**Hand-over after the visit to the repair-shop group**

They run manual lathes in twelve workshops and sell reconditioned machines. They want a hand-tightened, self-centring three-jaw lathe chuck in the 250 mm (10 inch) plain-back size. Through their dealers we would sell about 6,000 a year.

**Must fit**
- Back plate for a plain-back 250 chuck: 206 mm spigot, up to 5 mm long, and three M12 screws on a 226 mm circle.
- The 12 mm square chuck keys already in their shops. A key comes with each chuck.
- Bar up to 70 mm diameter passes through from the spindle.
- Inside the lathe guard, nothing that turns may swing wider than 360 mm.

**Work to be held**
- Bar from 6 to 100 mm, discs up to 225 mm gripped on the outside, and rings gripped in bores from 90 to 225 mm.
- Run-out on a test bar: 0.10 mm at most.

**Grip and speed**
- At least 40 kN in total at standstill, for no more than 200 N m on the key. Everyday work takes about half that effort.
- The grip must stay once the key is out.
- The spindle reaches 2,000 r/min. At that speed, two thirds of the standstill grip should remain.

**Duty and surroundings**
- Forty clampings a shift, two shifts a day, in chips and cutting fluid. The turner has an oil can and will give it a few drops each shift.
- Their own fitters must be able to strip, wash and regrease it with ordinary tools.

**Mass and money**
- The bare chuck may weigh 28 kg at most, the limit of their mounting cradles.
- Works cost should stay under €280, with everything needed to hold the work listed above.

How it works, what it is made of and who makes it are open.

The designer's answer:

## What the brief loads

- **Grip.** I rate the chuck at 46 kN, or 15.3 kN a jaw, to leave room over the 40 kN asked.
- **Tipping.** The work pushes on a jaw well above the place where the jaw is driven. That moment sizes the guides.
- **Speed.** Each jaw of about 1 kg pulls outward and takes grip away.
- **Stroke.** Bar from 6 to 100 mm needs 47 mm of jaw travel.

## Moving three jaws as one

| Option | At the brief's limits | Verdict |
|---|---|---|
| Flat spiral (scroll) under the jaws, turned by bevel pinions | Any stroke; one key moves all three jaws | Chosen |
| Sliding wedge bars | A 1 in 4 slope needs 188 mm of slide for 47 mm of stroke, so jaws must be unlatched and reset | Too slow for forty clampings a shift |
| One screw per jaw | Strong, but each jaw is set alone | Not self-centring |

The spiral has a 10 mm pitch. Its lead angle is steepest at the inner end, radius 58.5: atan(10 / (2π × 58.5)) = 1.6°. Friction of 0.1 holds up to 5.7°, so the grip stays when the key is out.

## Enough grip from one key

A 12-tooth pinion drives 84 teeth on the scroll's back, 7:1. At 5:1 the grip would fall to 46 × 5/7 = 33 kN, and even 200 N m would give only 37 kN. The price of 7:1 is speed: 53 mm of stroke takes 37 turns of the key.

I limit the key to 176 N m. The scroll then gets 176 × 7 = 1,232 N m. With friction of 0.15 at the spiral's mean radius, that pushes with 1,232 / (0.0785 × tan 9.7°) = 92 kN, before losses in the guides and gears. I estimate that about 49 kN reaches the work, still to be tested.

The bevel teeth set the 176 N m. I estimate their contact pressure at about 1,900 MPa on the pitch line, near the static limit of the scroll's flanks.

Three sockets let the turner use whichever is on top. The ring's tooth count divides by three, so all three pinions mesh at the same phase.

## Stacking it into 80 mm

Heights from the rear face:

- cover from 5.5
- pinion axes at 26
- scroll from 35.1, at its lowest teeth, to 55.95, under a ceiling at 56
- guide ribs from 62 to 72
- front face at 80

The pinions push in from the rim through 34 mm bores. Their teeth measure 33.2 mm at the large end, so they pass. Each also has a 12 mm pilot in the hub.

The alternative is to split the housing at the pinion axes and clamp the pinions between two castings. A cover solid up to the axes adds 13.5 mm × 18,700 mm² of iron, about 1.8 kg of the 6 kg in hand, and the bearings would have to be bored with both halves bolted together. One body with a 7 mm cover wins.

The hub leaves an 80 mm bore for the 70 mm bar.

## Jaws that don't tip

The grip acts 107.5 mm above the rear face and the spiral at about 53.5, so the moment is 15.3 kN × 54 mm = 830 N m. Ribs 4.5 mm proud on each slot wall carry it. With the jaws closed, 67 mm of jaw is guided, and the peak pressure is 6 × 830,000 / (9 × 67²) ≈ 123 MPa. Discs on the reverse jaws' outer step and rings on the direct jaws' inner step are gripped higher, at about 114, which raises this to 123 × 60/54 ≈ 137 MPa. At the widest opening the bevelled noses leave 65 mm guided, which makes it 146 MPa. Common ductile iron yields at 250 MPa or more, so the faces hold. Bending at the rib roots, 0.3 mm deeper in the undercuts, is 6 × 146 × 4.5 × 2.55 / 10² ≈ 101 MPa; the iron's grade and the fatigue at the undercuts must be settled before release.

Bar and bores need steps that fall outward; discs need steps that fall inward. Reversible top jaws bolted to base jaws would do both, but each reversal reseats a joint inside the 0.10 mm run-out. I supply two one-piece sets.

- **Direct set:** bar from 4 to 110 mm, bores from 80 to 250 mm.
- **Reverse set:** discs from 90 to 250 mm.

The spiral could carry the noses out to radius 76, but the reverse jaws' heels would then swing 362 mm. I rate the opening at radius 55, where they swing 320 mm and every jaw keeps three teeth or more in mesh.

The three jaws of a set differ by a third of the pitch in tooth position, because the spiral reaches each slot at a different radius. One, two or three dots pair jaw and slot.

## Materials and processes at 6,000 a year

A steel disc of 250 × 80 mm weighs 31 kg, and about half would become chips. The cost aim therefore decides for a casting. Ductile iron, because a brittle rib could release a jaw.

| Piece | Material | Process | What it asks of the shape |
|---|---|---|---|
| Body | Ductile iron | Sand cast, stress-relieved, machined, guides ground, speed limits laser-marked | Slots open at both ends, undercuts for the wheel |
| Scroll | 42CrMo4 | Forged ring, milled, hardened, finished true to its bore | Blunt spiral ends |
| Pinion, 3 | 20MnCr5 | Turned, socket broached, teeth milled, case-hardened, ground | Necks where the cutter runs out |
| Jaws, 2 × 3 | 20MnCr5 | Drop forged, milled, case-hardened, ground | One blank per set, reliefs at the risers |
| Cover | Cast iron | Sand cast, machined | Draft, open pockets |
| Retainer, 3 | Bolt steel 23MnB4 | Cold headed, thread rolled, hardened | No undercut |
| Key shank and bar | 42CrMo4 | Turned, milled, hardened, blackened | Rounded end to the square |

Bought: three M6 × 20 cover screws, three M12 × 30 mounting screws, an M6 × 8 set screw for the key, and a 10 mm press-in ball oiler. Oil runs from the oiler down a groove in the hub, past the spiral and the scroll's bearing, to one pinion's pilot.

## Putting it together

1. Press in the oiler.
2. Lower the greased scroll over the hub. Its bore is matched for 0.03 mm of play.
3. Push in the pinions and rock them into mesh.
4. Screw in the retainers from the rear, through the pinions' grooves.
5. Fit the cover, which leaves the scroll 0.1 mm of end float.
6. Wind in jaws 1, 2 and 3 in that order.
7. Tighten the jaws on a ring and grind their gripping faces under load. Repeat with the reverse set. Both sets then belong to this chuck.
8. Push the bar through the key's stem and tighten the set screw into its notch.

Fitters strip the chuck in the reverse order, with the chuck key, hexagon keys, a screwdriver and a soft mallet.

## Check against the brief

| Target | Verdict |
|---|---|
| Back plate | Met: 206 recess, 5.3 deep; 3 × M12 on 226. At 5 deep, a full 5 mm spigot would have to be skimmed; now it has 0.3 to spare, and the recess still ends 0.2 short of the cover |
| 12 mm key | Met: socket 12 square, 18 deep |
| 70 mm bar | Met: 80 |
| Swing 360 mm | Missed until a stop holds the jaws: 320 at the rated opening, but they can be wound out to 362, where jaw 3 comes free, and jaw 1 to 375 |
| Bar, discs, bores | Met: 4–110, to 250, 80–250 |
| Run-out 0.10 mm | To be tested; 0.08 expected |
| 40 kN at up to 200 N m | To be tested; rated 46 kN at 176 N m |
| Grip stays | Met: 1.6° at the steepest |
| Two thirds of grip at 2,000 r/min | Missed in most work after everyday tightening; at full torque to be tested, 69% expected on a 225 mm disc |
| Forty clampings a shift | Wear to be tested, and grip with it, in chips and cutting fluid: the slots are open to both |
| Stripping by fitters | Met: three cover screws and three slotted retainers, with the hand tools above |
| 28 kg | Met: about 22 |
| €280 | Not costed; served by the cast body, forged jaws and bought screws. To be added up before release, with both jaw sets |

**The speed shortfall.** A reverse jaw at full opening pulls 1.07 kg × 0.114 m × (209 rad/s)² = 5.3 kN, which leaves 65% of 15.3 kN. The limit there is 1,900 r/min, and 1,350 with everyday tightening. Direct jaws with heels flush keep 80% at full torque, but need 1,800 r/min or less with everyday tightening. Full opening is for a 250 mm disc. The 225 mm asked for puts the reverse jaws 12.5 mm further in, where each pulls 1.07 × 0.1015 × 209² = 4.7 kN and leaves 69%. That rests on my estimate of the grip, so the grip must be measured at speed. Everyday tightening would need jaws of half the weight, so the body's front face is laser-marked 1,350 r/min for it, and 1,900 for discs over 225 mm; the model doesn't show these marks yet. I ask the buyer whether faster work may be tightened to 176 N m with a torque wrench; it needs a 12 mm square bit, as a half-inch drive won't enter the socket.

**Other weak spots**
- Run dry, the chuck loses about a third of its grip and falls below 40 kN. The daily oil matters.
- With hands centred 90 mm from the middle of the key's bar, 176 N m asks 980 N of each. That is a rare pull, and beyond most turners: even 40 kN takes 153 N m, or 850 N a hand. The key needs a longer bar, as far as the headstock leaves room.
- Nothing stops the jaws outward. Past the rated opening they lose teeth and finally run off the spiral, which is also how they are changed. A jaw on its last tooth could be thrown at speed, so one slot needs a stop at the rated opening that comes out only to change jaws. At full key torque that one jaw takes the spiral's whole push, up to 92 kN before losses, and a stop that bears it has to be worked out.

The stop isn't in the model that follows yet, and I won't release the chuck without it.

design.py (build123d, millimetres) builds the pieces and their assembly, and ends with product, the parts list, where each made piece names the folder of its shop programs. Its other words: bodies: what moves as one, the first standing still; joins: how the copies of a body hold; joints: a tree, each at 0 in the pose drawn; stops: copies that meet at the end of a range; couples: gears, screws, belts and cables; order: each copy with the way it comes from, and how far; show: about six seconds of the product at work; comes_out: pulls right out; beside: lies by the product; part_of: the larger machine; yearly: how many are made in a year; spec: the ratings, loads, sizes and flows of such a product.

FILE: design.py
"""Three-jaw self-centring scroll chuck, 250 mm, plain back, with reverse jaws, key and mounting screws."""
from math import acos, asin, atan2, cos, degrees, hypot, pi, radians, sin, sqrt, tan

from build123d import *


# Body
BODY_D, BODY_H, BORE_D, EDGE = 250, 80, 80, 1.5
JAW_ANGLES = (90, 210, 330)
PINION_ANGLES = (270, 30, 150)
RECESS_D, RECESS_H, RECESS_EDGE, BOLT_CIRCLE = 206, 5.3, 0.5, 226  # plain chuck 250: recess 206 H7, 3 x M12 on 226
CAVITY_D, CEILING_Z = 203, 56
RELIEF_IN, RELIEF_OUT, RELIEF_H = 68, 91, 2  # cast grease trough between the scroll's two thrust lands
HUB_D, HUB_LEAD_D, HUB_END_Z, HUB_SEAT_Z = 116, 115, 17.5, 37
SLOT_W, SLOT_Z, THROAT_W, RIB_Z, RIB_H = 27, 50, 18, 62, 10
UNDERCUT, UNDERCUT_H = 0.3, 2.6  # at the roots of the ribs, for the wheel and the edges of the jaws
PLAY, FINE_PLAY = 0.05, 0.03  # of the pinions and on each face of the scroll; of the ground jaw guides and the matched hub
MARK_D, MARK_H, MARK_STEP = 3, 0.5, 4.5  # one, two or three dots pair each jaw with its slot
SLOT_MARK_R, JAW_MARK_X = 115, 4.5  # on the slot's floor and under the jaw's nose
OILER_R, OILER_ANGLE, OILER_D, OILER_EDGE, OILER_BALL, OILER_BALL_Z = 56, 150, 10, 0.3, 5, -1.8  # press-in ball oiler 10
OILER_H, OILER_PRESS, OILER_LEAD, OIL_WAY_D, OIL_WAY_H = 12, 0.05, 0.8, 5, 51
# Tapped holes: thread, its depth, tap drill, its depth
MOUNT_TAP = (12, 22, 10.2, 28)
COVER_TAP = (6, 18, 5, 22)
RETAINER_TAP = (8, 18, 6.8, 45)
TAP_EDGE = 0.5  # countersink

# Straight bevel gears, sizes at the pitch circles of 27 and 189; the cones meet on the chuck's axis
MODULE, PINION_TEETH, RING_TEETH, PRESSURE_ANGLE, BACKLASH = 2.25, 12, 84, 30, 0.25
ADDENDUM = {PINION_TEETH: 2.3, RING_TEETH: 1.55}  # a long addendum keeps the contact away from the pinion's base circle
FLANK_DEPTH = {PINION_TEETH: 1.25, RING_TEETH: 2.05}  # from the pitch line down to the round root
THICKER = {PINION_TEETH: 0.45, RING_TEETH: -0.45}  # than half a pitch
TOE, HEEL = 72, 99  # the ends of the pinion's teeth, from the chuck's axis; the scroll's run on to its rim
CONE = MODULE / 2 * hypot(PINION_TEETH, RING_TEETH)
RATIO = RING_TEETH / PINION_TEETH

# Pinion, lengths from the chuck's axis
PINION_Z, PINION_D, PINION_END, PINION_EDGE, PINION_TURN = 26, 34, 124, 1, 195
SQUARE, SOCKET_MOUTH, SOCKET_CORNER = 12, 18, 0.8  # key square 12
SOCKET_H, SOCKET_DRILL, SOCKET_DRILL_H = 18, 12.3, 22
PILOT_D, PILOT_END, PILOT_FLOOR, PILOT_SHOULDER = 12, 45.5, 43.5, 59
TOE_NECK_D, TOE_FILLET, HEEL_NECK_D, HEEL_FILLET, JOURNAL_START = 17, 1.2, 20, 1.5, 104
GROOVE_AT, GROOVE_W = 114, 6.8  # half-round, for the retainer

# Retainer: a slotted screw whose pin passes beside the pinion, through its groove
RETAINER_L, RETAINER_THREAD_L, RETAINER_PIN_D, RETAINER_OFFSET = 44, 12, 6.5, PINION_D / 2
RETAINER_Z, DRIVER_SLOT_W, DRIVER_SLOT_H = 1.3, 1.2, 2.5  # locked by tightening it onto the floor of its hole

# Scroll, heights from the pinions' axes
SCROLL_D, SCROLL_BACK, SCROLL_EDGE = 202, 13, 1
SCROLL_TOP = CEILING_Z - PINION_Z - PLAY
# The spiral is a chain of arcs; its roots, like those of the jaws' teeth, are cut with a radius of 0.5 and drawn sharp
PITCH, SPIRAL_W, SPIRAL_H = 10, 4.8, 5.5
SPIRAL_START, SPIRAL_END, SPIRAL_ARC = 90, 1530, 30  # degrees from jaw 1: four turns, full thickness to the outer end
BALANCE_ANGLE, BALANCE_CUT, BALANCE_SHIFT = -5, 1.5, 3  # an off-centre arc takes this much off the rim on the spiral's heavy side

# Cover, heights from its rear face
COVER_Z, COVER_D, COVER_BORE, COVER_T, COVER_EDGE = 5.5, 202.6, 81, 7, 0.5
COLLAR_BORE, COLLAR_D, COLLAR_DRAFT, COLLAR_FILLET = 117, 132, 2, 3
COVER_SEAT = HUB_END_Z - COVER_Z
COLLAR_H = PINION_Z + SCROLL_BACK - COVER_Z - PLAY
NOTCH_W, POCKET_W, POCKET_R, POCKET_FLOOR = 22, 26, 85, 3.5  # clear the pinions
COVER_SCREW_R, COVER_HOLE, COVER_SINK_D, COVER_SINK_H = 49, 6.6, 11, 6.5  # for ISO 4762 M6

# Jaws: x from the nose outward, z from the tips of the teeth
JAW_L, JAW_W, JAW_H, JAW_Z, WAIST_W = 105, SLOT_W - FINE_PLAY, 69, 51, 17
GUIDE_Z = RIB_Z - JAW_Z
NOSE_R = BODY_D / 2 - JAW_L  # heels flush with the rim; nose, steps and heel are curved about the axis here
NOSE_LEAN = 0.0006  # ground under load, the free noses lean in by as much as the grip tips them out
OPEN_R, RUN_OFF_R = 55, 76  # the noses at the rated opening, and where the spiral lets go of jaw 3
POINT, BEVEL = 2, 30  # the bevels meet this far ahead of the nose
STEP_L, STEP_H, STEP_EDGE, PAD_L, PAD_H = 35, 12.5, 1.5, 17, 2
SIDE_EDGES, RUN_OUT_R = (2, 2.5, 2.5), 3  # side chamfers from the top level down
NICK_D, NICK_W, NICK_Z, FOOT_W = 1.2, 2, 5, 2.5  # gripping grooves and foot reliefs, of rectangular section
SERRATIONS, SERRATION_PITCH = 6, 7.5
JAW_TEETH, FIRST_TOOTH, TOOTH_W, TOOTH_H = 9, 11, 5, 5.5
HOLLOW_R, ROUND_R = 150, 55  # tooth flanks, flatter and tighter than any turn of the spiral
TOOTH_Y = PITCH / (2 * pi)  # the line on which the spiral stands square to the slot
SPIRAL_R = NOSE_R + FIRST_TOOTH + 2.5 * PITCH  # the spiral's radius at 0 degrees, between the third and fourth teeth of jaw 1

# Key
KEY_D, KEY_L, KEY_EDGE, KEY_TIP_D, KEY_TIP_L, KEY_CONE_L = 24, 130, 1, 15.5, 26, 18
KEY_SQUARE, KEY_FLAT_L, KEY_FLAT_R = SQUARE - 0.2, 24, 2  # key square 12
BAR_D, BAR_L, BAR_AT, BAR_HOLE = 12, 260, 114, 12.1
BAR_FLAT_L, BAR_FLAT_H = 8, 1  # a notch for the set screw
SET_SCREW_D, SET_SCREW_L = 6, 8  # ISO 4026, length

# Cap screws, ISO 4762: thread, length, head, hexagon
MOUNT_SCREW = (12, 30, 18, 10)
COVER_SCREW = (6, 20, 10, 5)

KIT_TURN, SPARES_AT, SPARES_STEP = -60, (100, -285), 28
SCREWS_AT, SCREWS_STEP, KEY_AT = (15, -275), 22, (180, -235)
KEY_LEAN = (KEY_D - BAR_D) / BAR_L

UP = (Align.CENTER, Align.CENTER, Align.MIN)
DOWN = (Align.CENTER, Align.CENTER, Align.MAX)


def polar(radius, angle):
    return radius * cos(radians(angle)), radius * sin(radians(angle))


def radial(angle):
    """The frame of a pinion: z outward along its axis, x toward the scroll."""
    return Location(Plane((0, 0, PINION_Z), x_dir=(0, 0, 1), z_dir=(*polar(1, angle), 0)))


MOUNT_HOLES = [polar(BOLT_CIRCLE / 2, a) for a in JAW_ANGLES]
COVER_HOLES = [polar(COVER_SCREW_R, a) for a in JAW_ANGLES]
RETAINER_HOLES = [polar(hypot(GROOVE_AT, RETAINER_OFFSET), a + degrees(atan2(RETAINER_OFFSET, GROOVE_AT))) for a in PINION_ANGLES]
OILER_AT = polar(OILER_R, OILER_ANGLE)
BALANCE_AT, BALANCE_R = polar(-BALANCE_SHIFT, BALANCE_ANGLE), SCROLL_D / 2 + BALANCE_SHIFT - BALANCE_CUT
MARKS = {n: [(i - (n - 1) / 2) * MARK_STEP for i in range(n)] for n in (1, 2, 3)}
SLOT_MARKS = [polar(SLOT_MARK_R + offset, a) for n, a in enumerate(JAW_ANGLES, 1) for offset in MARKS[n]]


def turned(section):
    """A solid of revolution about z, from (radius, height) corners."""
    with BuildPart() as solid:
        with BuildSketch(Plane.XZ):
            Polygon(*section, align=None)
        revolve(axis=Axis.Z)
    return solid.part


def drilled(d, depth):
    """The room of a blind hole along +z, with its 140 degree point."""
    return turned([(0, 0), (d / 2, 0), (d / 2, depth), (0, depth + d / 2 / tan(radians(70)))])


def cone_angle(teeth):
    return asin(MODULE * teeth / 2 / CONE)


def tip_slope(teeth):
    """Radius over height of a gear's tip cone."""
    return tan(cone_angle(teeth) + atan2(ADDENDUM[teeth], CONE))


def flank(teeth, count=7):
    """An involute flank on the back cone, root to tip: (height over the pitch line, half width of the gap)."""
    pitch_r = MODULE * teeth / 2 / cos(cone_angle(teeth))
    pressure = radians(PRESSURE_ANGLE)
    base_r = pitch_r * cos(pressure)
    low, high = pitch_r - FLANK_DEPTH[teeth], pitch_r + 1.1 * ADDENDUM[teeth]
    points = []
    for i in range(count):
        r = low + (high - low) * i / (count - 1)
        local = acos(base_r / r)
        angle = (pi * MODULE + BACKLASH - 2 * THICKER[teeth]) / 4 / pitch_r + tan(local) - local - tan(pressure) + pressure
        points.append((r * cos(angle) - pitch_r, r * sin(angle)))
    return points


def root(teeth):
    """The arc that joins the two flanks of a gap: the height of its centre, and its radius."""
    (h, t), (next_h, next_t) = flank(teeth, 60)[:2]
    rise = t * (next_t - t) / (next_h - h)
    return h + rise, hypot(t, rise)


def back_cone(teeth, share):
    """The plane square to the pitch line at this share of the cone distance; its x points to the tips."""
    along = Vector(sin(cone_angle(teeth)), 0, cos(cone_angle(teeth)))
    return Plane(along * CONE * share, x_dir=(along.Z, 0, -along.X), z_dir=along)


def tooth_gap(teeth):
    """One gap with a round root, tapering toward the apex at the origin."""
    centre, radius = root(teeth)
    with BuildPart() as gap:
        for share in ((TOE - 2) / CONE, (HEEL + 4) / CONE):
            left = [(h * share, t * share) for h, t in flank(teeth)]
            right = [(h, -t) for h, t in left]
            with BuildSketch(back_cone(teeth, share)):
                with BuildLine():
                    Spline(left)
                    Polyline(left[-1], (2 * ADDENDUM[teeth] * share, 0), right[-1])
                    Spline(right)
                    ThreePointArc(right[0], ((centre - radius) * share, 0), left[0])
                make_face()
        loft(ruled=True)
    return gap.part


def spiral(angle, offset=0):
    """A point beside the middle of the scroll's rib. Clockwise on the key closes the jaws."""
    return polar(SPIRAL_R + PITCH * angle / 360 + offset, angle)


def make_body():
    rim, bore, hub = BODY_D / 2, BORE_D / 2, (HUB_D - FINE_PLAY) / 2
    with BuildPart() as body:
        add(turned([
            (bore + EDGE, BODY_H), (rim - EDGE, BODY_H), (rim, BODY_H - EDGE), (rim, EDGE), (rim - EDGE, 0),
            (RECESS_D / 2 + RECESS_EDGE, 0), (RECESS_D / 2, RECESS_EDGE), (RECESS_D / 2, RECESS_H),
            (CAVITY_D / 2, RECESS_H), (CAVITY_D / 2, CEILING_Z), (RELIEF_OUT, CEILING_Z), (RELIEF_OUT - RELIEF_H, CEILING_Z + RELIEF_H),
            (RELIEF_IN + RELIEF_H, CEILING_Z + RELIEF_H), (RELIEF_IN, CEILING_Z), (hub, CEILING_Z), (hub, HUB_SEAT_Z),
            (HUB_LEAD_D / 2, HUB_SEAT_Z - 1), (HUB_LEAD_D / 2, HUB_END_Z), (bore, HUB_END_Z), (bore, BODY_H - EDGE)]))
        # Jaw slots, with a guide rib on each wall
        for angle in JAW_ANGLES:
            with BuildSketch(Plane.YZ.rotated((0, 0, angle))):
                with Locations((0, (SLOT_Z + BODY_H) / 2)):
                    Rectangle(SLOT_W, BODY_H - SLOT_Z)
                with Locations((0, RIB_Z + RIB_H / 2)):
                    with GridLocations(SLOT_W, 0, 2, 1):
                        Rectangle(SLOT_W - THROAT_W, RIB_H - FINE_PLAY, mode=Mode.SUBTRACT)
                    with GridLocations(0, RIB_H - FINE_PLAY + UNDERCUT_H, 1, 2):
                        Rectangle(SLOT_W + 2 * UNDERCUT, UNDERCUT_H)
            extrude(amount=rim, mode=Mode.SUBTRACT)
        with Locations(*[Location((x, y, SLOT_Z), (180, 0, 0)) for x, y in SLOT_MARKS]):
            add(drilled(MARK_D, MARK_H), mode=Mode.SUBTRACT)
        # Pinion bearings in wall and hub
        with Locations(*[radial(a) for a in PINION_ANGLES]):
            with Locations((0, 0, HEEL)):
                Cylinder(PINION_D / 2, rim - HEEL, align=UP, mode=Mode.SUBTRACT)
            with Locations((0, 0, PILOT_FLOOR)):
                Cylinder(PILOT_D / 2, TOE - PILOT_FLOOR, align=UP, mode=Mode.SUBTRACT)
        # Tapped holes from the rear
        for places, z, (thread, depth, drill, deep) in ((MOUNT_HOLES, 0, MOUNT_TAP), (COVER_HOLES, HUB_END_Z, COVER_TAP), (RETAINER_HOLES, 0, RETAINER_TAP)):
            with Locations(*[(x, y, z) for x, y in places]):
                Cylinder(thread / 2, depth, align=UP, mode=Mode.SUBTRACT)
                Cone(thread / 2 + TAP_EDGE, 0, thread / 2 + TAP_EDGE, align=UP, mode=Mode.SUBTRACT)
                add(drilled(drill, deep), mode=Mode.SUBTRACT)
        # The oiler bottoms in its seat; its oil way runs as an open groove down the hub, past spiral, journal and collar, to a pilot
        with Locations((*OILER_AT, BODY_H)):
            Cylinder(OILER_D / 2, OILER_H, align=DOWN, mode=Mode.SUBTRACT)
            Cylinder(OIL_WAY_D / 2, OIL_WAY_H, align=DOWN, mode=Mode.SUBTRACT)
    return body.part


def make_scroll():
    bore, rim, slope = HUB_D / 2, SCROLL_D / 2, tip_slope(RING_TEETH)
    with BuildPart() as scroll:
        add(turned([
            (bore + SCROLL_EDGE, SCROLL_TOP), (rim, SCROLL_TOP), (rim, rim / slope),
            (TOE, TOE / slope), (TOE, SCROLL_BACK), (bore + SCROLL_EDGE, SCROLL_BACK), (bore, SCROLL_BACK + SCROLL_EDGE),
            (bore, SCROLL_TOP - SCROLL_EDGE)]))
        # The front is cut away all round the spiral rib
        with BuildSketch(Plane.XY.offset(SCROLL_TOP)):
            Circle(rim + PITCH)
            with BuildLine():
                for side in (-SPIRAL_W / 2, SPIRAL_W / 2):
                    for a in range(SPIRAL_START, SPIRAL_END, SPIRAL_ARC):
                        ThreePointArc(*[spiral(a + k * SPIRAL_ARC / 2, side) for k in range(3)])
                for a in (SPIRAL_START, SPIRAL_END):
                    Line(spiral(a, -SPIRAL_W / 2), spiral(a, SPIRAL_W / 2))
            make_face(mode=Mode.SUBTRACT)
        extrude(amount=-SPIRAL_H, mode=Mode.SUBTRACT)
        with PolarLocations(0, RING_TEETH):
            add(tooth_gap(RING_TEETH), mode=Mode.SUBTRACT)
        with Locations(BALANCE_AT):
            Cylinder(BALANCE_R, SCROLL_TOP + 1, align=UP, mode=Mode.INTERSECT)
    return scroll.part


def make_pinion():
    pilot, journal, slope, edge = (PILOT_D - PLAY) / 2, (PINION_D - PLAY) / 2, tip_slope(PINION_TEETH), PINION_EDGE
    with BuildPart() as pinion:
        with BuildSketch(Plane.XZ) as section:
            Polygon((0, PILOT_END), (pilot - edge, PILOT_END), (pilot, PILOT_END + edge), (pilot, PILOT_SHOULDER),
                    (pilot + edge, PILOT_SHOULDER + edge), (TOE_NECK_D / 2, TOE), (TOE * slope, TOE), (HEEL * slope, HEEL),
                    (HEEL_NECK_D / 2, HEEL), (HEEL_NECK_D / 2, JOURNAL_START), (journal, JOURNAL_START),
                    (journal, PINION_END - edge), (journal - edge, PINION_END), (0, PINION_END), align=None)
            fillet(section.vertices().filter_by_position(Axis.X, HEEL_NECK_D / 2, HEEL_NECK_D / 2), HEEL_FILLET)
            fillet(section.vertices().sort_by_distance((TOE_NECK_D / 2, TOE, 0))[0], TOE_FILLET)
        revolve(axis=Axis.Z)
        with Locations((0, 0, GROOVE_AT)):
            Torus(RETAINER_OFFSET, GROOVE_W / 2, mode=Mode.SUBTRACT)
        with PolarLocations(0, PINION_TEETH):
            add(tooth_gap(PINION_TEETH), mode=Mode.SUBTRACT)
        # Key socket: drilled, countersunk and broached square
        with Locations(Location((0, 0, PINION_END), (180, 0, 0))):
            add(drilled(SOCKET_DRILL, SOCKET_DRILL_H), mode=Mode.SUBTRACT)
            Cone(SOCKET_MOUTH / 2, 0, SOCKET_MOUTH / 2, align=UP, mode=Mode.SUBTRACT)
        with BuildSketch(Plane.XY.offset(PINION_END)):
            RectangleRounded(SQUARE, SQUARE, SOCKET_CORNER)
        extrude(amount=-SOCKET_H, mode=Mode.SUBTRACT)
    return pinion.part


def make_retainer():
    thread, pin = RETAINER_TAP[0] / 2, RETAINER_PIN_D / 2
    lead = thread - pin
    with BuildPart() as retainer:
        add(turned([
            (0, 0), (thread, 0), (thread, RETAINER_THREAD_L), (pin, RETAINER_THREAD_L + lead),
            (pin, RETAINER_L - lead), (pin - lead, RETAINER_L), (0, RETAINER_L)]))
        Box(2 * thread, DRIVER_SLOT_W, DRIVER_SLOT_H, align=UP, mode=Mode.SUBTRACT)
    return retainer.part


def make_cover():
    rim, foot = COVER_D / 2, COLLAR_D / 2 + (COLLAR_H - COVER_T) * tan(radians(COLLAR_DRAFT))
    with BuildPart() as cover:
        with BuildSketch(Plane.XZ) as section:
            Polygon((COVER_BORE / 2, 0), (rim - COVER_EDGE, 0), (rim, COVER_EDGE), (rim, COVER_T), (foot, COVER_T),
                    (COLLAR_D / 2, COLLAR_H), (COLLAR_BORE / 2, COLLAR_H), (COLLAR_BORE / 2, COVER_SEAT),
                    (COVER_BORE / 2, COVER_SEAT), align=None)
            fillet(section.vertices().sort_by_distance((foot, COVER_T, 0))[0], COLLAR_FILLET)
        revolve(axis=Axis.Z)
        # Notches in the collar and pockets in the plate, for the pinions
        with BuildSketch(Plane.XY.offset(COVER_SEAT)):
            with PolarLocations(COLLAR_D / 2, 3, PINION_ANGLES[0]):
                Rectangle(NOTCH_W, NOTCH_W)
        extrude(amount=COLLAR_H, mode=Mode.SUBTRACT)
        with BuildSketch(Plane.XY.offset(POCKET_FLOOR)):
            with PolarLocations(rim, 3, PINION_ANGLES[0]):
                SlotCenterToCenter(2 * (rim - POCKET_R), POCKET_W)
        extrude(amount=COVER_T, mode=Mode.SUBTRACT)
        with Locations(*[Location((x, y, 0), (180, 0, 0)) for x, y in COVER_HOLES]):
            CounterBoreHole(COVER_HOLE / 2, COVER_SINK_D / 2, COVER_SINK_H, COVER_SEAT)
    return cover.part


def first_tooth(number):
    """From the nose to the middle of the first tooth: a third of a pitch more on each jaw."""
    return FIRST_TOOTH + (number - 1) * PITCH / 3


def step_radius(along, reverse):
    """The radius of a place that lies so far from the jaw's tall end."""
    return NOSE_R + (JAW_L - along if reverse else along)


def side_chamfers(reverse):
    """For each level: its height, and y, first x and last x of the chamfer's line of centres."""
    for level, size in enumerate(SIDE_EDGES):
        y = JAW_W / 2 + RUN_OUT_R - size
        ends = (level * STEP_L + (RUN_OUT_R + 0.5 if level else -RUN_OUT_R), (level + 1) * STEP_L + RUN_OUT_R)
        yield JAW_H - level * STEP_H, y, *[sqrt(step_radius(e, reverse) ** 2 - y**2) - NOSE_R for e in ends]


def nick(along, depth, z, width=NICK_W):
    """A groove in an upright face, from its top down to z."""
    return [(along, z + width), (along + depth, z + width), (along + depth, z), (along, z)]


def jaw_side(reverse):
    """Side view from the tall end: serrated nose, then two grooved risers, each with a seating pad."""
    side = [(0, 0)]
    for i in range(0 if reverse else SERRATIONS, 0, -1):
        side += nick(0, NICK_D, JAW_H - i * SERRATION_PITCH)[::-1]
    side += [(0, JAW_H - STEP_EDGE), (STEP_EDGE, JAW_H)]
    for level in (1, 2):
        at, top, pad = level * STEP_L, side[-1][1], JAW_H - level * STEP_H
        side += [(at - STEP_EDGE, top), (at, top - STEP_EDGE), *nick(at, -NICK_D, pad + NICK_Z), *nick(at, -NICK_D, pad, FOOT_W)[:3],
                 (at + PAD_L, pad), (at + PAD_L + PAD_H, pad - PAD_H)]
    top = side[-1][1]
    return side + [(JAW_L - STEP_EDGE, top), (JAW_L, top - STEP_EDGE), (JAW_L, 0)]


def make_jaw(number, reverse=False):
    side = [(step_radius(along, reverse), z) for along, z in jaw_side(reverse)]
    steps = turned([(r - NOSE_LEAN * z if r == NOSE_R else r, z) for r, z in side])
    with BuildSketch() as tooth:
        with Locations((TOOTH_W / 2 - ROUND_R, TOOTH_Y)):
            Circle(ROUND_R)
        with Locations((-TOOTH_W / 2 - HOLLOW_R, TOOTH_Y)):
            Circle(HOLLOW_R, mode=Mode.SUBTRACT)
        Rectangle(2 * PITCH, JAW_W, mode=Mode.INTERSECT)
    shoulder = JAW_W / 2 * tan(radians(BEVEL)) - POINT
    with BuildPart() as jaw:
        with BuildSketch(Plane.XY.offset(TOOTH_H)):
            Polygon((-POINT, 0), (shoulder, -JAW_W / 2), (JAW_L + 1, -JAW_W / 2), (JAW_L + 1, JAW_W / 2), (shoulder, JAW_W / 2), align=None)
        extrude(amount=JAW_H - TOOTH_H)
        add(Location((-NOSE_R, 0, 0), (0, 0, 180)) * steps, mode=Mode.INTERSECT)
        # Crescent teeth
        with BuildSketch():
            with Locations(*[(first_tooth(number) + i * PITCH, 0) for i in range(JAW_TEETH)]):
                add(tooth.sketch)
        extrude(amount=TOOTH_H)
        with Locations(*[(JAW_MARK_X, y, TOOTH_H) for y in MARKS[number]]):
            add(drilled(MARK_D, MARK_H), mode=Mode.SUBTRACT)
        # Guide grooves
        with Locations((JAW_L / 2, 0, GUIDE_Z)), GridLocations(0, JAW_W, 1, 2):
            Box(JAW_L + 2 * POINT, JAW_W - WAIST_W, RIB_H, align=UP, mode=Mode.SUBTRACT)
        for z, y, start, end in side_chamfers(reverse):
            with BuildSketch(Plane.XY.offset(z)):
                with Locations(((start + end) / 2, y), ((start + end) / 2, -y)):
                    SlotCenterToCenter(abs(end - start), 2 * RUN_OUT_R)
            extrude(amount=-0.9 * RUN_OUT_R, taper=45, mode=Mode.SUBTRACT)
    return jaw.part


def make_reverse_jaw(number):
    return make_jaw(number, reverse=True)


def make_key_shank():
    tip, shank = KEY_TIP_D / 2, KEY_D / 2
    with BuildPart() as key:
        add(turned([
            (0, 0), (tip - KEY_EDGE, 0), (tip, KEY_EDGE), (tip, KEY_TIP_L), (shank, KEY_TIP_L + KEY_CONE_L),
            (shank, KEY_L - KEY_EDGE), (shank - KEY_EDGE, KEY_L), (0, KEY_L)]))
        for plane in (Plane.XZ, Plane.YZ):
            with BuildSketch(plane):
                with GridLocations(KEY_SQUARE + KEY_D, 0, 2, 1):
                    RectangleRounded(KEY_D, 2 * KEY_FLAT_L, KEY_FLAT_R)
            extrude(amount=shank, both=True, mode=Mode.SUBTRACT)
        with Locations((0, 0, BAR_AT)):
            Cylinder(BAR_HOLE / 2, 2 * KEY_D, rotation=(0, 90, 0), mode=Mode.SUBTRACT)
            Cylinder(SET_SCREW_D / 2, KEY_L - BAR_AT, align=UP, mode=Mode.SUBTRACT)
    return key.part


def make_key_bar():
    with BuildPart() as bar:
        Cylinder(BAR_D / 2, BAR_L)
        chamfer(bar.edges().filter_by(GeomType.CIRCLE), KEY_EDGE)
        with Locations((-BAR_D / 2, 0)):
            Box(2 * BAR_FLAT_H, BAR_D, BAR_FLAT_L, mode=Mode.SUBTRACT)
    return bar.part


def make_cap_screw(d, length, head, hexagon):
    with BuildPart() as screw:
        Cylinder(head / 2, d, align=UP)
        Cylinder(d / 2, length, align=DOWN)
        ends = screw.edges().filter_by(GeomType.CIRCLE).sort_by(Axis.Z)
        chamfer([ends[0], ends[-1]], d / 12)
        with BuildSketch(Plane.XY.offset(d)):
            RegularPolygon(hexagon / 2, 6, major_radius=False)
        extrude(amount=-d / 2, mode=Mode.SUBTRACT)
    return screw.part


def make_set_screw():
    with BuildPart() as screw:
        Cylinder(SET_SCREW_D / 2, SET_SCREW_L, align=DOWN)
        chamfer(screw.edges().sort_by(Axis.Z)[0], SET_SCREW_D / 10)
        with BuildSketch():
            RegularPolygon(SET_SCREW_D / 4, 6, major_radius=False)
        extrude(amount=-SET_SCREW_D / 2, mode=Mode.SUBTRACT)
    return screw.part


def make_oiler_cup():
    with BuildPart() as cup:
        Cylinder((OILER_D + OILER_PRESS) / 2, OILER_H, align=DOWN)
        chamfer(cup.edges().sort_by(Axis.Z)[0], OILER_LEAD)
        chamfer(cup.edges().sort_by(Axis.Z)[-1], OILER_EDGE)
        with Locations((0, 0, OILER_BALL_Z)):
            Sphere(OILER_BALL / 2, mode=Mode.SUBTRACT)
            Cylinder(OILER_BALL / 2, OILER_H, align=DOWN, mode=Mode.SUBTRACT)
    return cup.part


def make_oiler_ball():
    with BuildPart() as ball:
        with Locations((0, 0, OILER_BALL_Z)):
            Sphere(OILER_BALL / 2)
    return ball.part


if __name__ == "__main__":
    pinion, retainer = make_pinion(), make_retainer()
    cover_screw, mount_screw = make_cap_screw(*COVER_SCREW), make_cap_screw(*MOUNT_SCREW)
    slots = [Rot(0, 0, a) * Pos(NOSE_R, 0, JAW_Z) for a in JAW_ANGLES]
    spares = [Pos(*SPARES_AT, 0) * Rot(0, 0, KIT_TURN + 180) * Pos(0, -i * SPARES_STEP, 0) for i in range(3)]
    key = Pos(*KEY_AT, KEY_D / 2) * Rot(0, 0, KIT_TURN) * Rot(0, 90, 0) * Rot(0, 0, 90 - degrees(asin(KEY_LEAN)))
    assembly = Compound(children=[
        make_body(),  # Body-1
        Location((0, 0, PINION_Z), (0, 0, JAW_ANGLES[0])) * make_scroll(),  # Scroll-1
        *[radial(a) * Rot(0, 0, PINION_TURN) * pinion for a in PINION_ANGLES],  # Pinion
        *[Pos(x, y, RETAINER_Z) * retainer for x, y in RETAINER_HOLES],  # Retainer
        Pos(0, 0, COVER_Z) * make_cover(),  # Cover-1
        *[Location((x, y, COVER_Z + COVER_SINK_H), (180, 0, 0)) * cover_screw for x, y in COVER_HOLES],  # Cover screw
        slots[0] * make_jaw(1),  # Jaw 1-1
        slots[1] * make_jaw(2),  # Jaw 2-1
        slots[2] * make_jaw(3),  # Jaw 3-1
        Pos(*OILER_AT, BODY_H) * make_oiler_cup(),  # Oiler cup-1
        Pos(*OILER_AT, BODY_H) * make_oiler_ball(),  # Oiler ball-1
        spares[0] * make_reverse_jaw(1),  # Reverse jaw 1-1
        spares[1] * make_reverse_jaw(2),  # Reverse jaw 2-1
        spares[2] * make_reverse_jaw(3),  # Reverse jaw 3-1
        *[Location((SCREWS_AT[0] + i * SCREWS_STEP, SCREWS_AT[1], MOUNT_SCREW[0]), (180, 0, 0)) * mount_screw for i in range(3)],  # Mounting screw
        key * make_key_shank(),  # Key shank-1
        key * Location((0, 0, BAR_AT), (0, 90, 0)) * make_key_bar(),  # Key bar-1
        key * Pos(0, 0, BAR_AT + BAR_D / 2 - BAR_FLAT_H + SET_SCREW_L) * make_set_screw(),  # Key set screw-1
    ])

TRAVEL = [POINT - NOSE_R, RUN_OFF_R - NOSE_R]  # from shut to run-off; the noses grip 4 to 110, with three teeth or more in mesh
SCROLL_RANGE = [-360 * t / PITCH for t in TRAVEL[::-1]]
KEY_RANGE = [RATIO * a for a in SCROLL_RANGE]  # no stop outward: the key turns on, and frees jaws 2 and 1 a third of a scroll turn apart
KEY_OPEN = RATIO * 360 * (NOSE_R - OPEN_R) / PITCH
PINION_JOINTS = ("key", "idler 2", "idler 3")  # the key fits any pinion and is taken out to run; here pinion 1 drives
KEY_TORQUE, GRIP = 176, 46000  # the most allowed on the key in N m, and its static grip on all three jaws in N
JAW_STEEL, TOUGH_STEEL = "case-hardening steel 20MnCr5", "alloy steel 42CrMo4"
OILER = "press-in ball oiler 10 x 12"

product = {
    "name": "Three-jaw self-centring lathe chuck, 250 mm",
    "yearly": 6000,
    "pieces": {
        "Body": {"folder": "body", "material": "ductile iron", "finish": "ground steel"},
        "Scroll": {"folder": "scroll", "material": TOUGH_STEEL, "finish": "steel"},
        "Pinion": {"folder": "pinion", "material": JAW_STEEL, "finish": "steel"},
        "Retainer": {"folder": "retainer", "material": "bolt steel 23MnB4", "finish": "blackened steel",
                     "threads": [{"male": True, "d": RETAINER_TAP[0], "pitch": 1.25, "from": [0, 0, 0], "to": [0, 0, RETAINER_THREAD_L]}]},
        "Cover": {"folder": "cover", "material": "cast iron", "finish": "cast iron"},
        **{f"Jaw {n}": {"folder": f"jaw_{n}", "material": JAW_STEEL, "finish": "ground steel"} for n in (1, 2, 3)},
        **{f"Reverse jaw {n}": {"folder": f"reverse_jaw_{n}", "material": JAW_STEEL, "finish": "ground steel"} for n in (1, 2, 3)},
        "Key shank": {"folder": "key_shank", "material": TOUGH_STEEL, "finish": "blackened steel"},
        "Key bar": {"folder": "key_bar", "material": TOUGH_STEEL, "finish": "blackened steel"},
        "Key set screw": {"bought": "ISO4026 M6x8", "finish": "blackened steel"},
        "Cover screw": {"bought": "ISO4762 M6x20", "finish": "blackened steel"},
        "Mounting screw": {"bought": "ISO4762 M12x30", "finish": "blackened steel"},
        "Oiler cup": {"bought": OILER, "material": "brass C360", "finish": "brass", "grams": 5},
        "Oiler ball": {"bought": OILER, "material": "bearing steel 100Cr6", "finish": "steel", "grams": 0.5},
    },
    "bodies": {
        "frame": ["Body-1"],
        "scroll": ["Scroll-1"],
        **{f"pinion {n}": [f"Pinion-{n}"] for n in (1, 2, 3)},
        **{f"jaw {n}": [f"Jaw {n}-1"] for n in (1, 2, 3)},
    },
    "joins": [["Oiler cup-1", "Body-1", "press"]],
    "joints": [
        *[{"name": name, "type": "hinge", "on": "frame", "moves": f"pinion {n}", "at": [*polar(GROOVE_AT, a), PINION_Z],
           "axis": [*polar(-1, a), 0], "range": KEY_RANGE} for n, (name, a) in enumerate(zip(PINION_JOINTS, PINION_ANGLES), 1)],
        {"name": "scroll", "type": "hinge", "on": "frame", "moves": "scroll", "at": [0, 0, SLOT_Z], "axis": [0, 0, 1], "range": SCROLL_RANGE},
        *[{"name": f"jaw {n}", "type": "slide", "on": "frame", "moves": f"jaw {n}", "at": [*polar(SCROLL_D / 2, a), RIB_Z],
           "axis": [*polar(1, a), 0], "range": TRAVEL, "comes_out": True} for n, a in enumerate(JAW_ANGLES, 1)],
    ],
    "couples": [
        {"follows": "scroll", "drive": "key", "ratio": 1 / RATIO, "between": ["Scroll-1", "Pinion-1"]},
        *[{"follows": f"idler {n}", "drive": "scroll", "ratio": RATIO, "between": [f"Pinion-{n}", "Scroll-1"]} for n in (2, 3)],
        *[{"follows": f"jaw {n}", "drive": "scroll", "ratio": -PITCH / 360, "between": [f"Jaw {n}-1", "Scroll-1"]} for n in (1, 2, 3)],
    ],
    "stops": [{"joint": "key", "at": KEY_RANGE[1], "between": ["Jaw 1-1", "Jaw 2-1"]}],
    "order": [
        {"put": ["Body-1"]},
        {"put": ["Oiler cup-1", "Oiler ball-1"], "from": [0, 0, 1], "travel": 20},
        {"put": ["Scroll-1"], "from": [0, 0, -1], "travel": 65},
        *[{"put": [f"Pinion-{n}"], "from": [*polar(1, a), 0], "travel": 90} for n, a in enumerate(PINION_ANGLES, 1)],
        {"put": [f"Retainer-{n}" for n in (1, 2, 3)], "from": [0, 0, -1], "travel": 50},
        {"put": ["Cover-1"], "from": [0, 0, -1], "travel": 45},
        {"put": [f"Cover screw-{n}" for n in (1, 2, 3)], "from": [0, 0, -1], "travel": 40},
        # The key winds the jaws in, in the order of their dots
        *[{"put": [f"Jaw {n}-1"], "from": [*polar(1, a), 0], "travel": JAW_L + 10} for n, a in enumerate(JAW_ANGLES, 1)],
        {"put": [f"Reverse jaw {n}-1" for n in (1, 2, 3)], "from": [0, 0, 1], "travel": 80},
        {"put": [f"Mounting screw-{n}" for n in (1, 2, 3)], "from": [0, 0, 1], "travel": 80},
        {"put": ["Key shank-1"], "from": [0, 0, 1], "travel": 80},
        {"put": ["Key bar-1"], "from": [*polar(1, KIT_TURN + 90), -KEY_LEAN], "travel": BAR_L},
        {"put": ["Key set screw-1"], "from": [*polar(1, KIT_TURN), 0], "travel": 20},
    ],
    "beside": [*[f"Reverse jaw {n}-1" for n in (1, 2, 3)], *[f"Mounting screw-{n}" for n in (1, 2, 3)], "Key shank-1", "Key bar-1", "Key set screw-1"],
    "part_of": "lathe",
    "show": [{"move": {"key": KEY_OPEN}, "seconds": 2}, {"move": {"key": KEY_RANGE[1]}, "seconds": 3}, {"move": {"key": 0}, "seconds": 1.5}],
    "spec": {
        "size": [BODY_D, BODY_D, JAW_Z + JAW_H],
        "grams": 25000,
        "mates": [["Body-1", "plain chuck 250"]],
        # Over the rated stroke, at rest, with the most torque allowed; everyday tightening gives half of this grip.
        "work": [{"drive": "key", "by": "hand", "out": "jaw 1", "travel": OPEN_R - POINT, "newtons": GRIP / 3, "rated": KEY_TORQUE * 1000}],
        "loads": [{"joint": "key", "newton_metres": KEY_TORQUE},
                  {"on": "Jaw 1-1", "newtons": GRIP / 3, "way": [*polar(1, JAW_ANGLES[0]), 0], "at": [*polar(NOSE_R, JAW_ANGLES[0]), JAW_Z + JAW_H - STEP_H]}],
    },
}
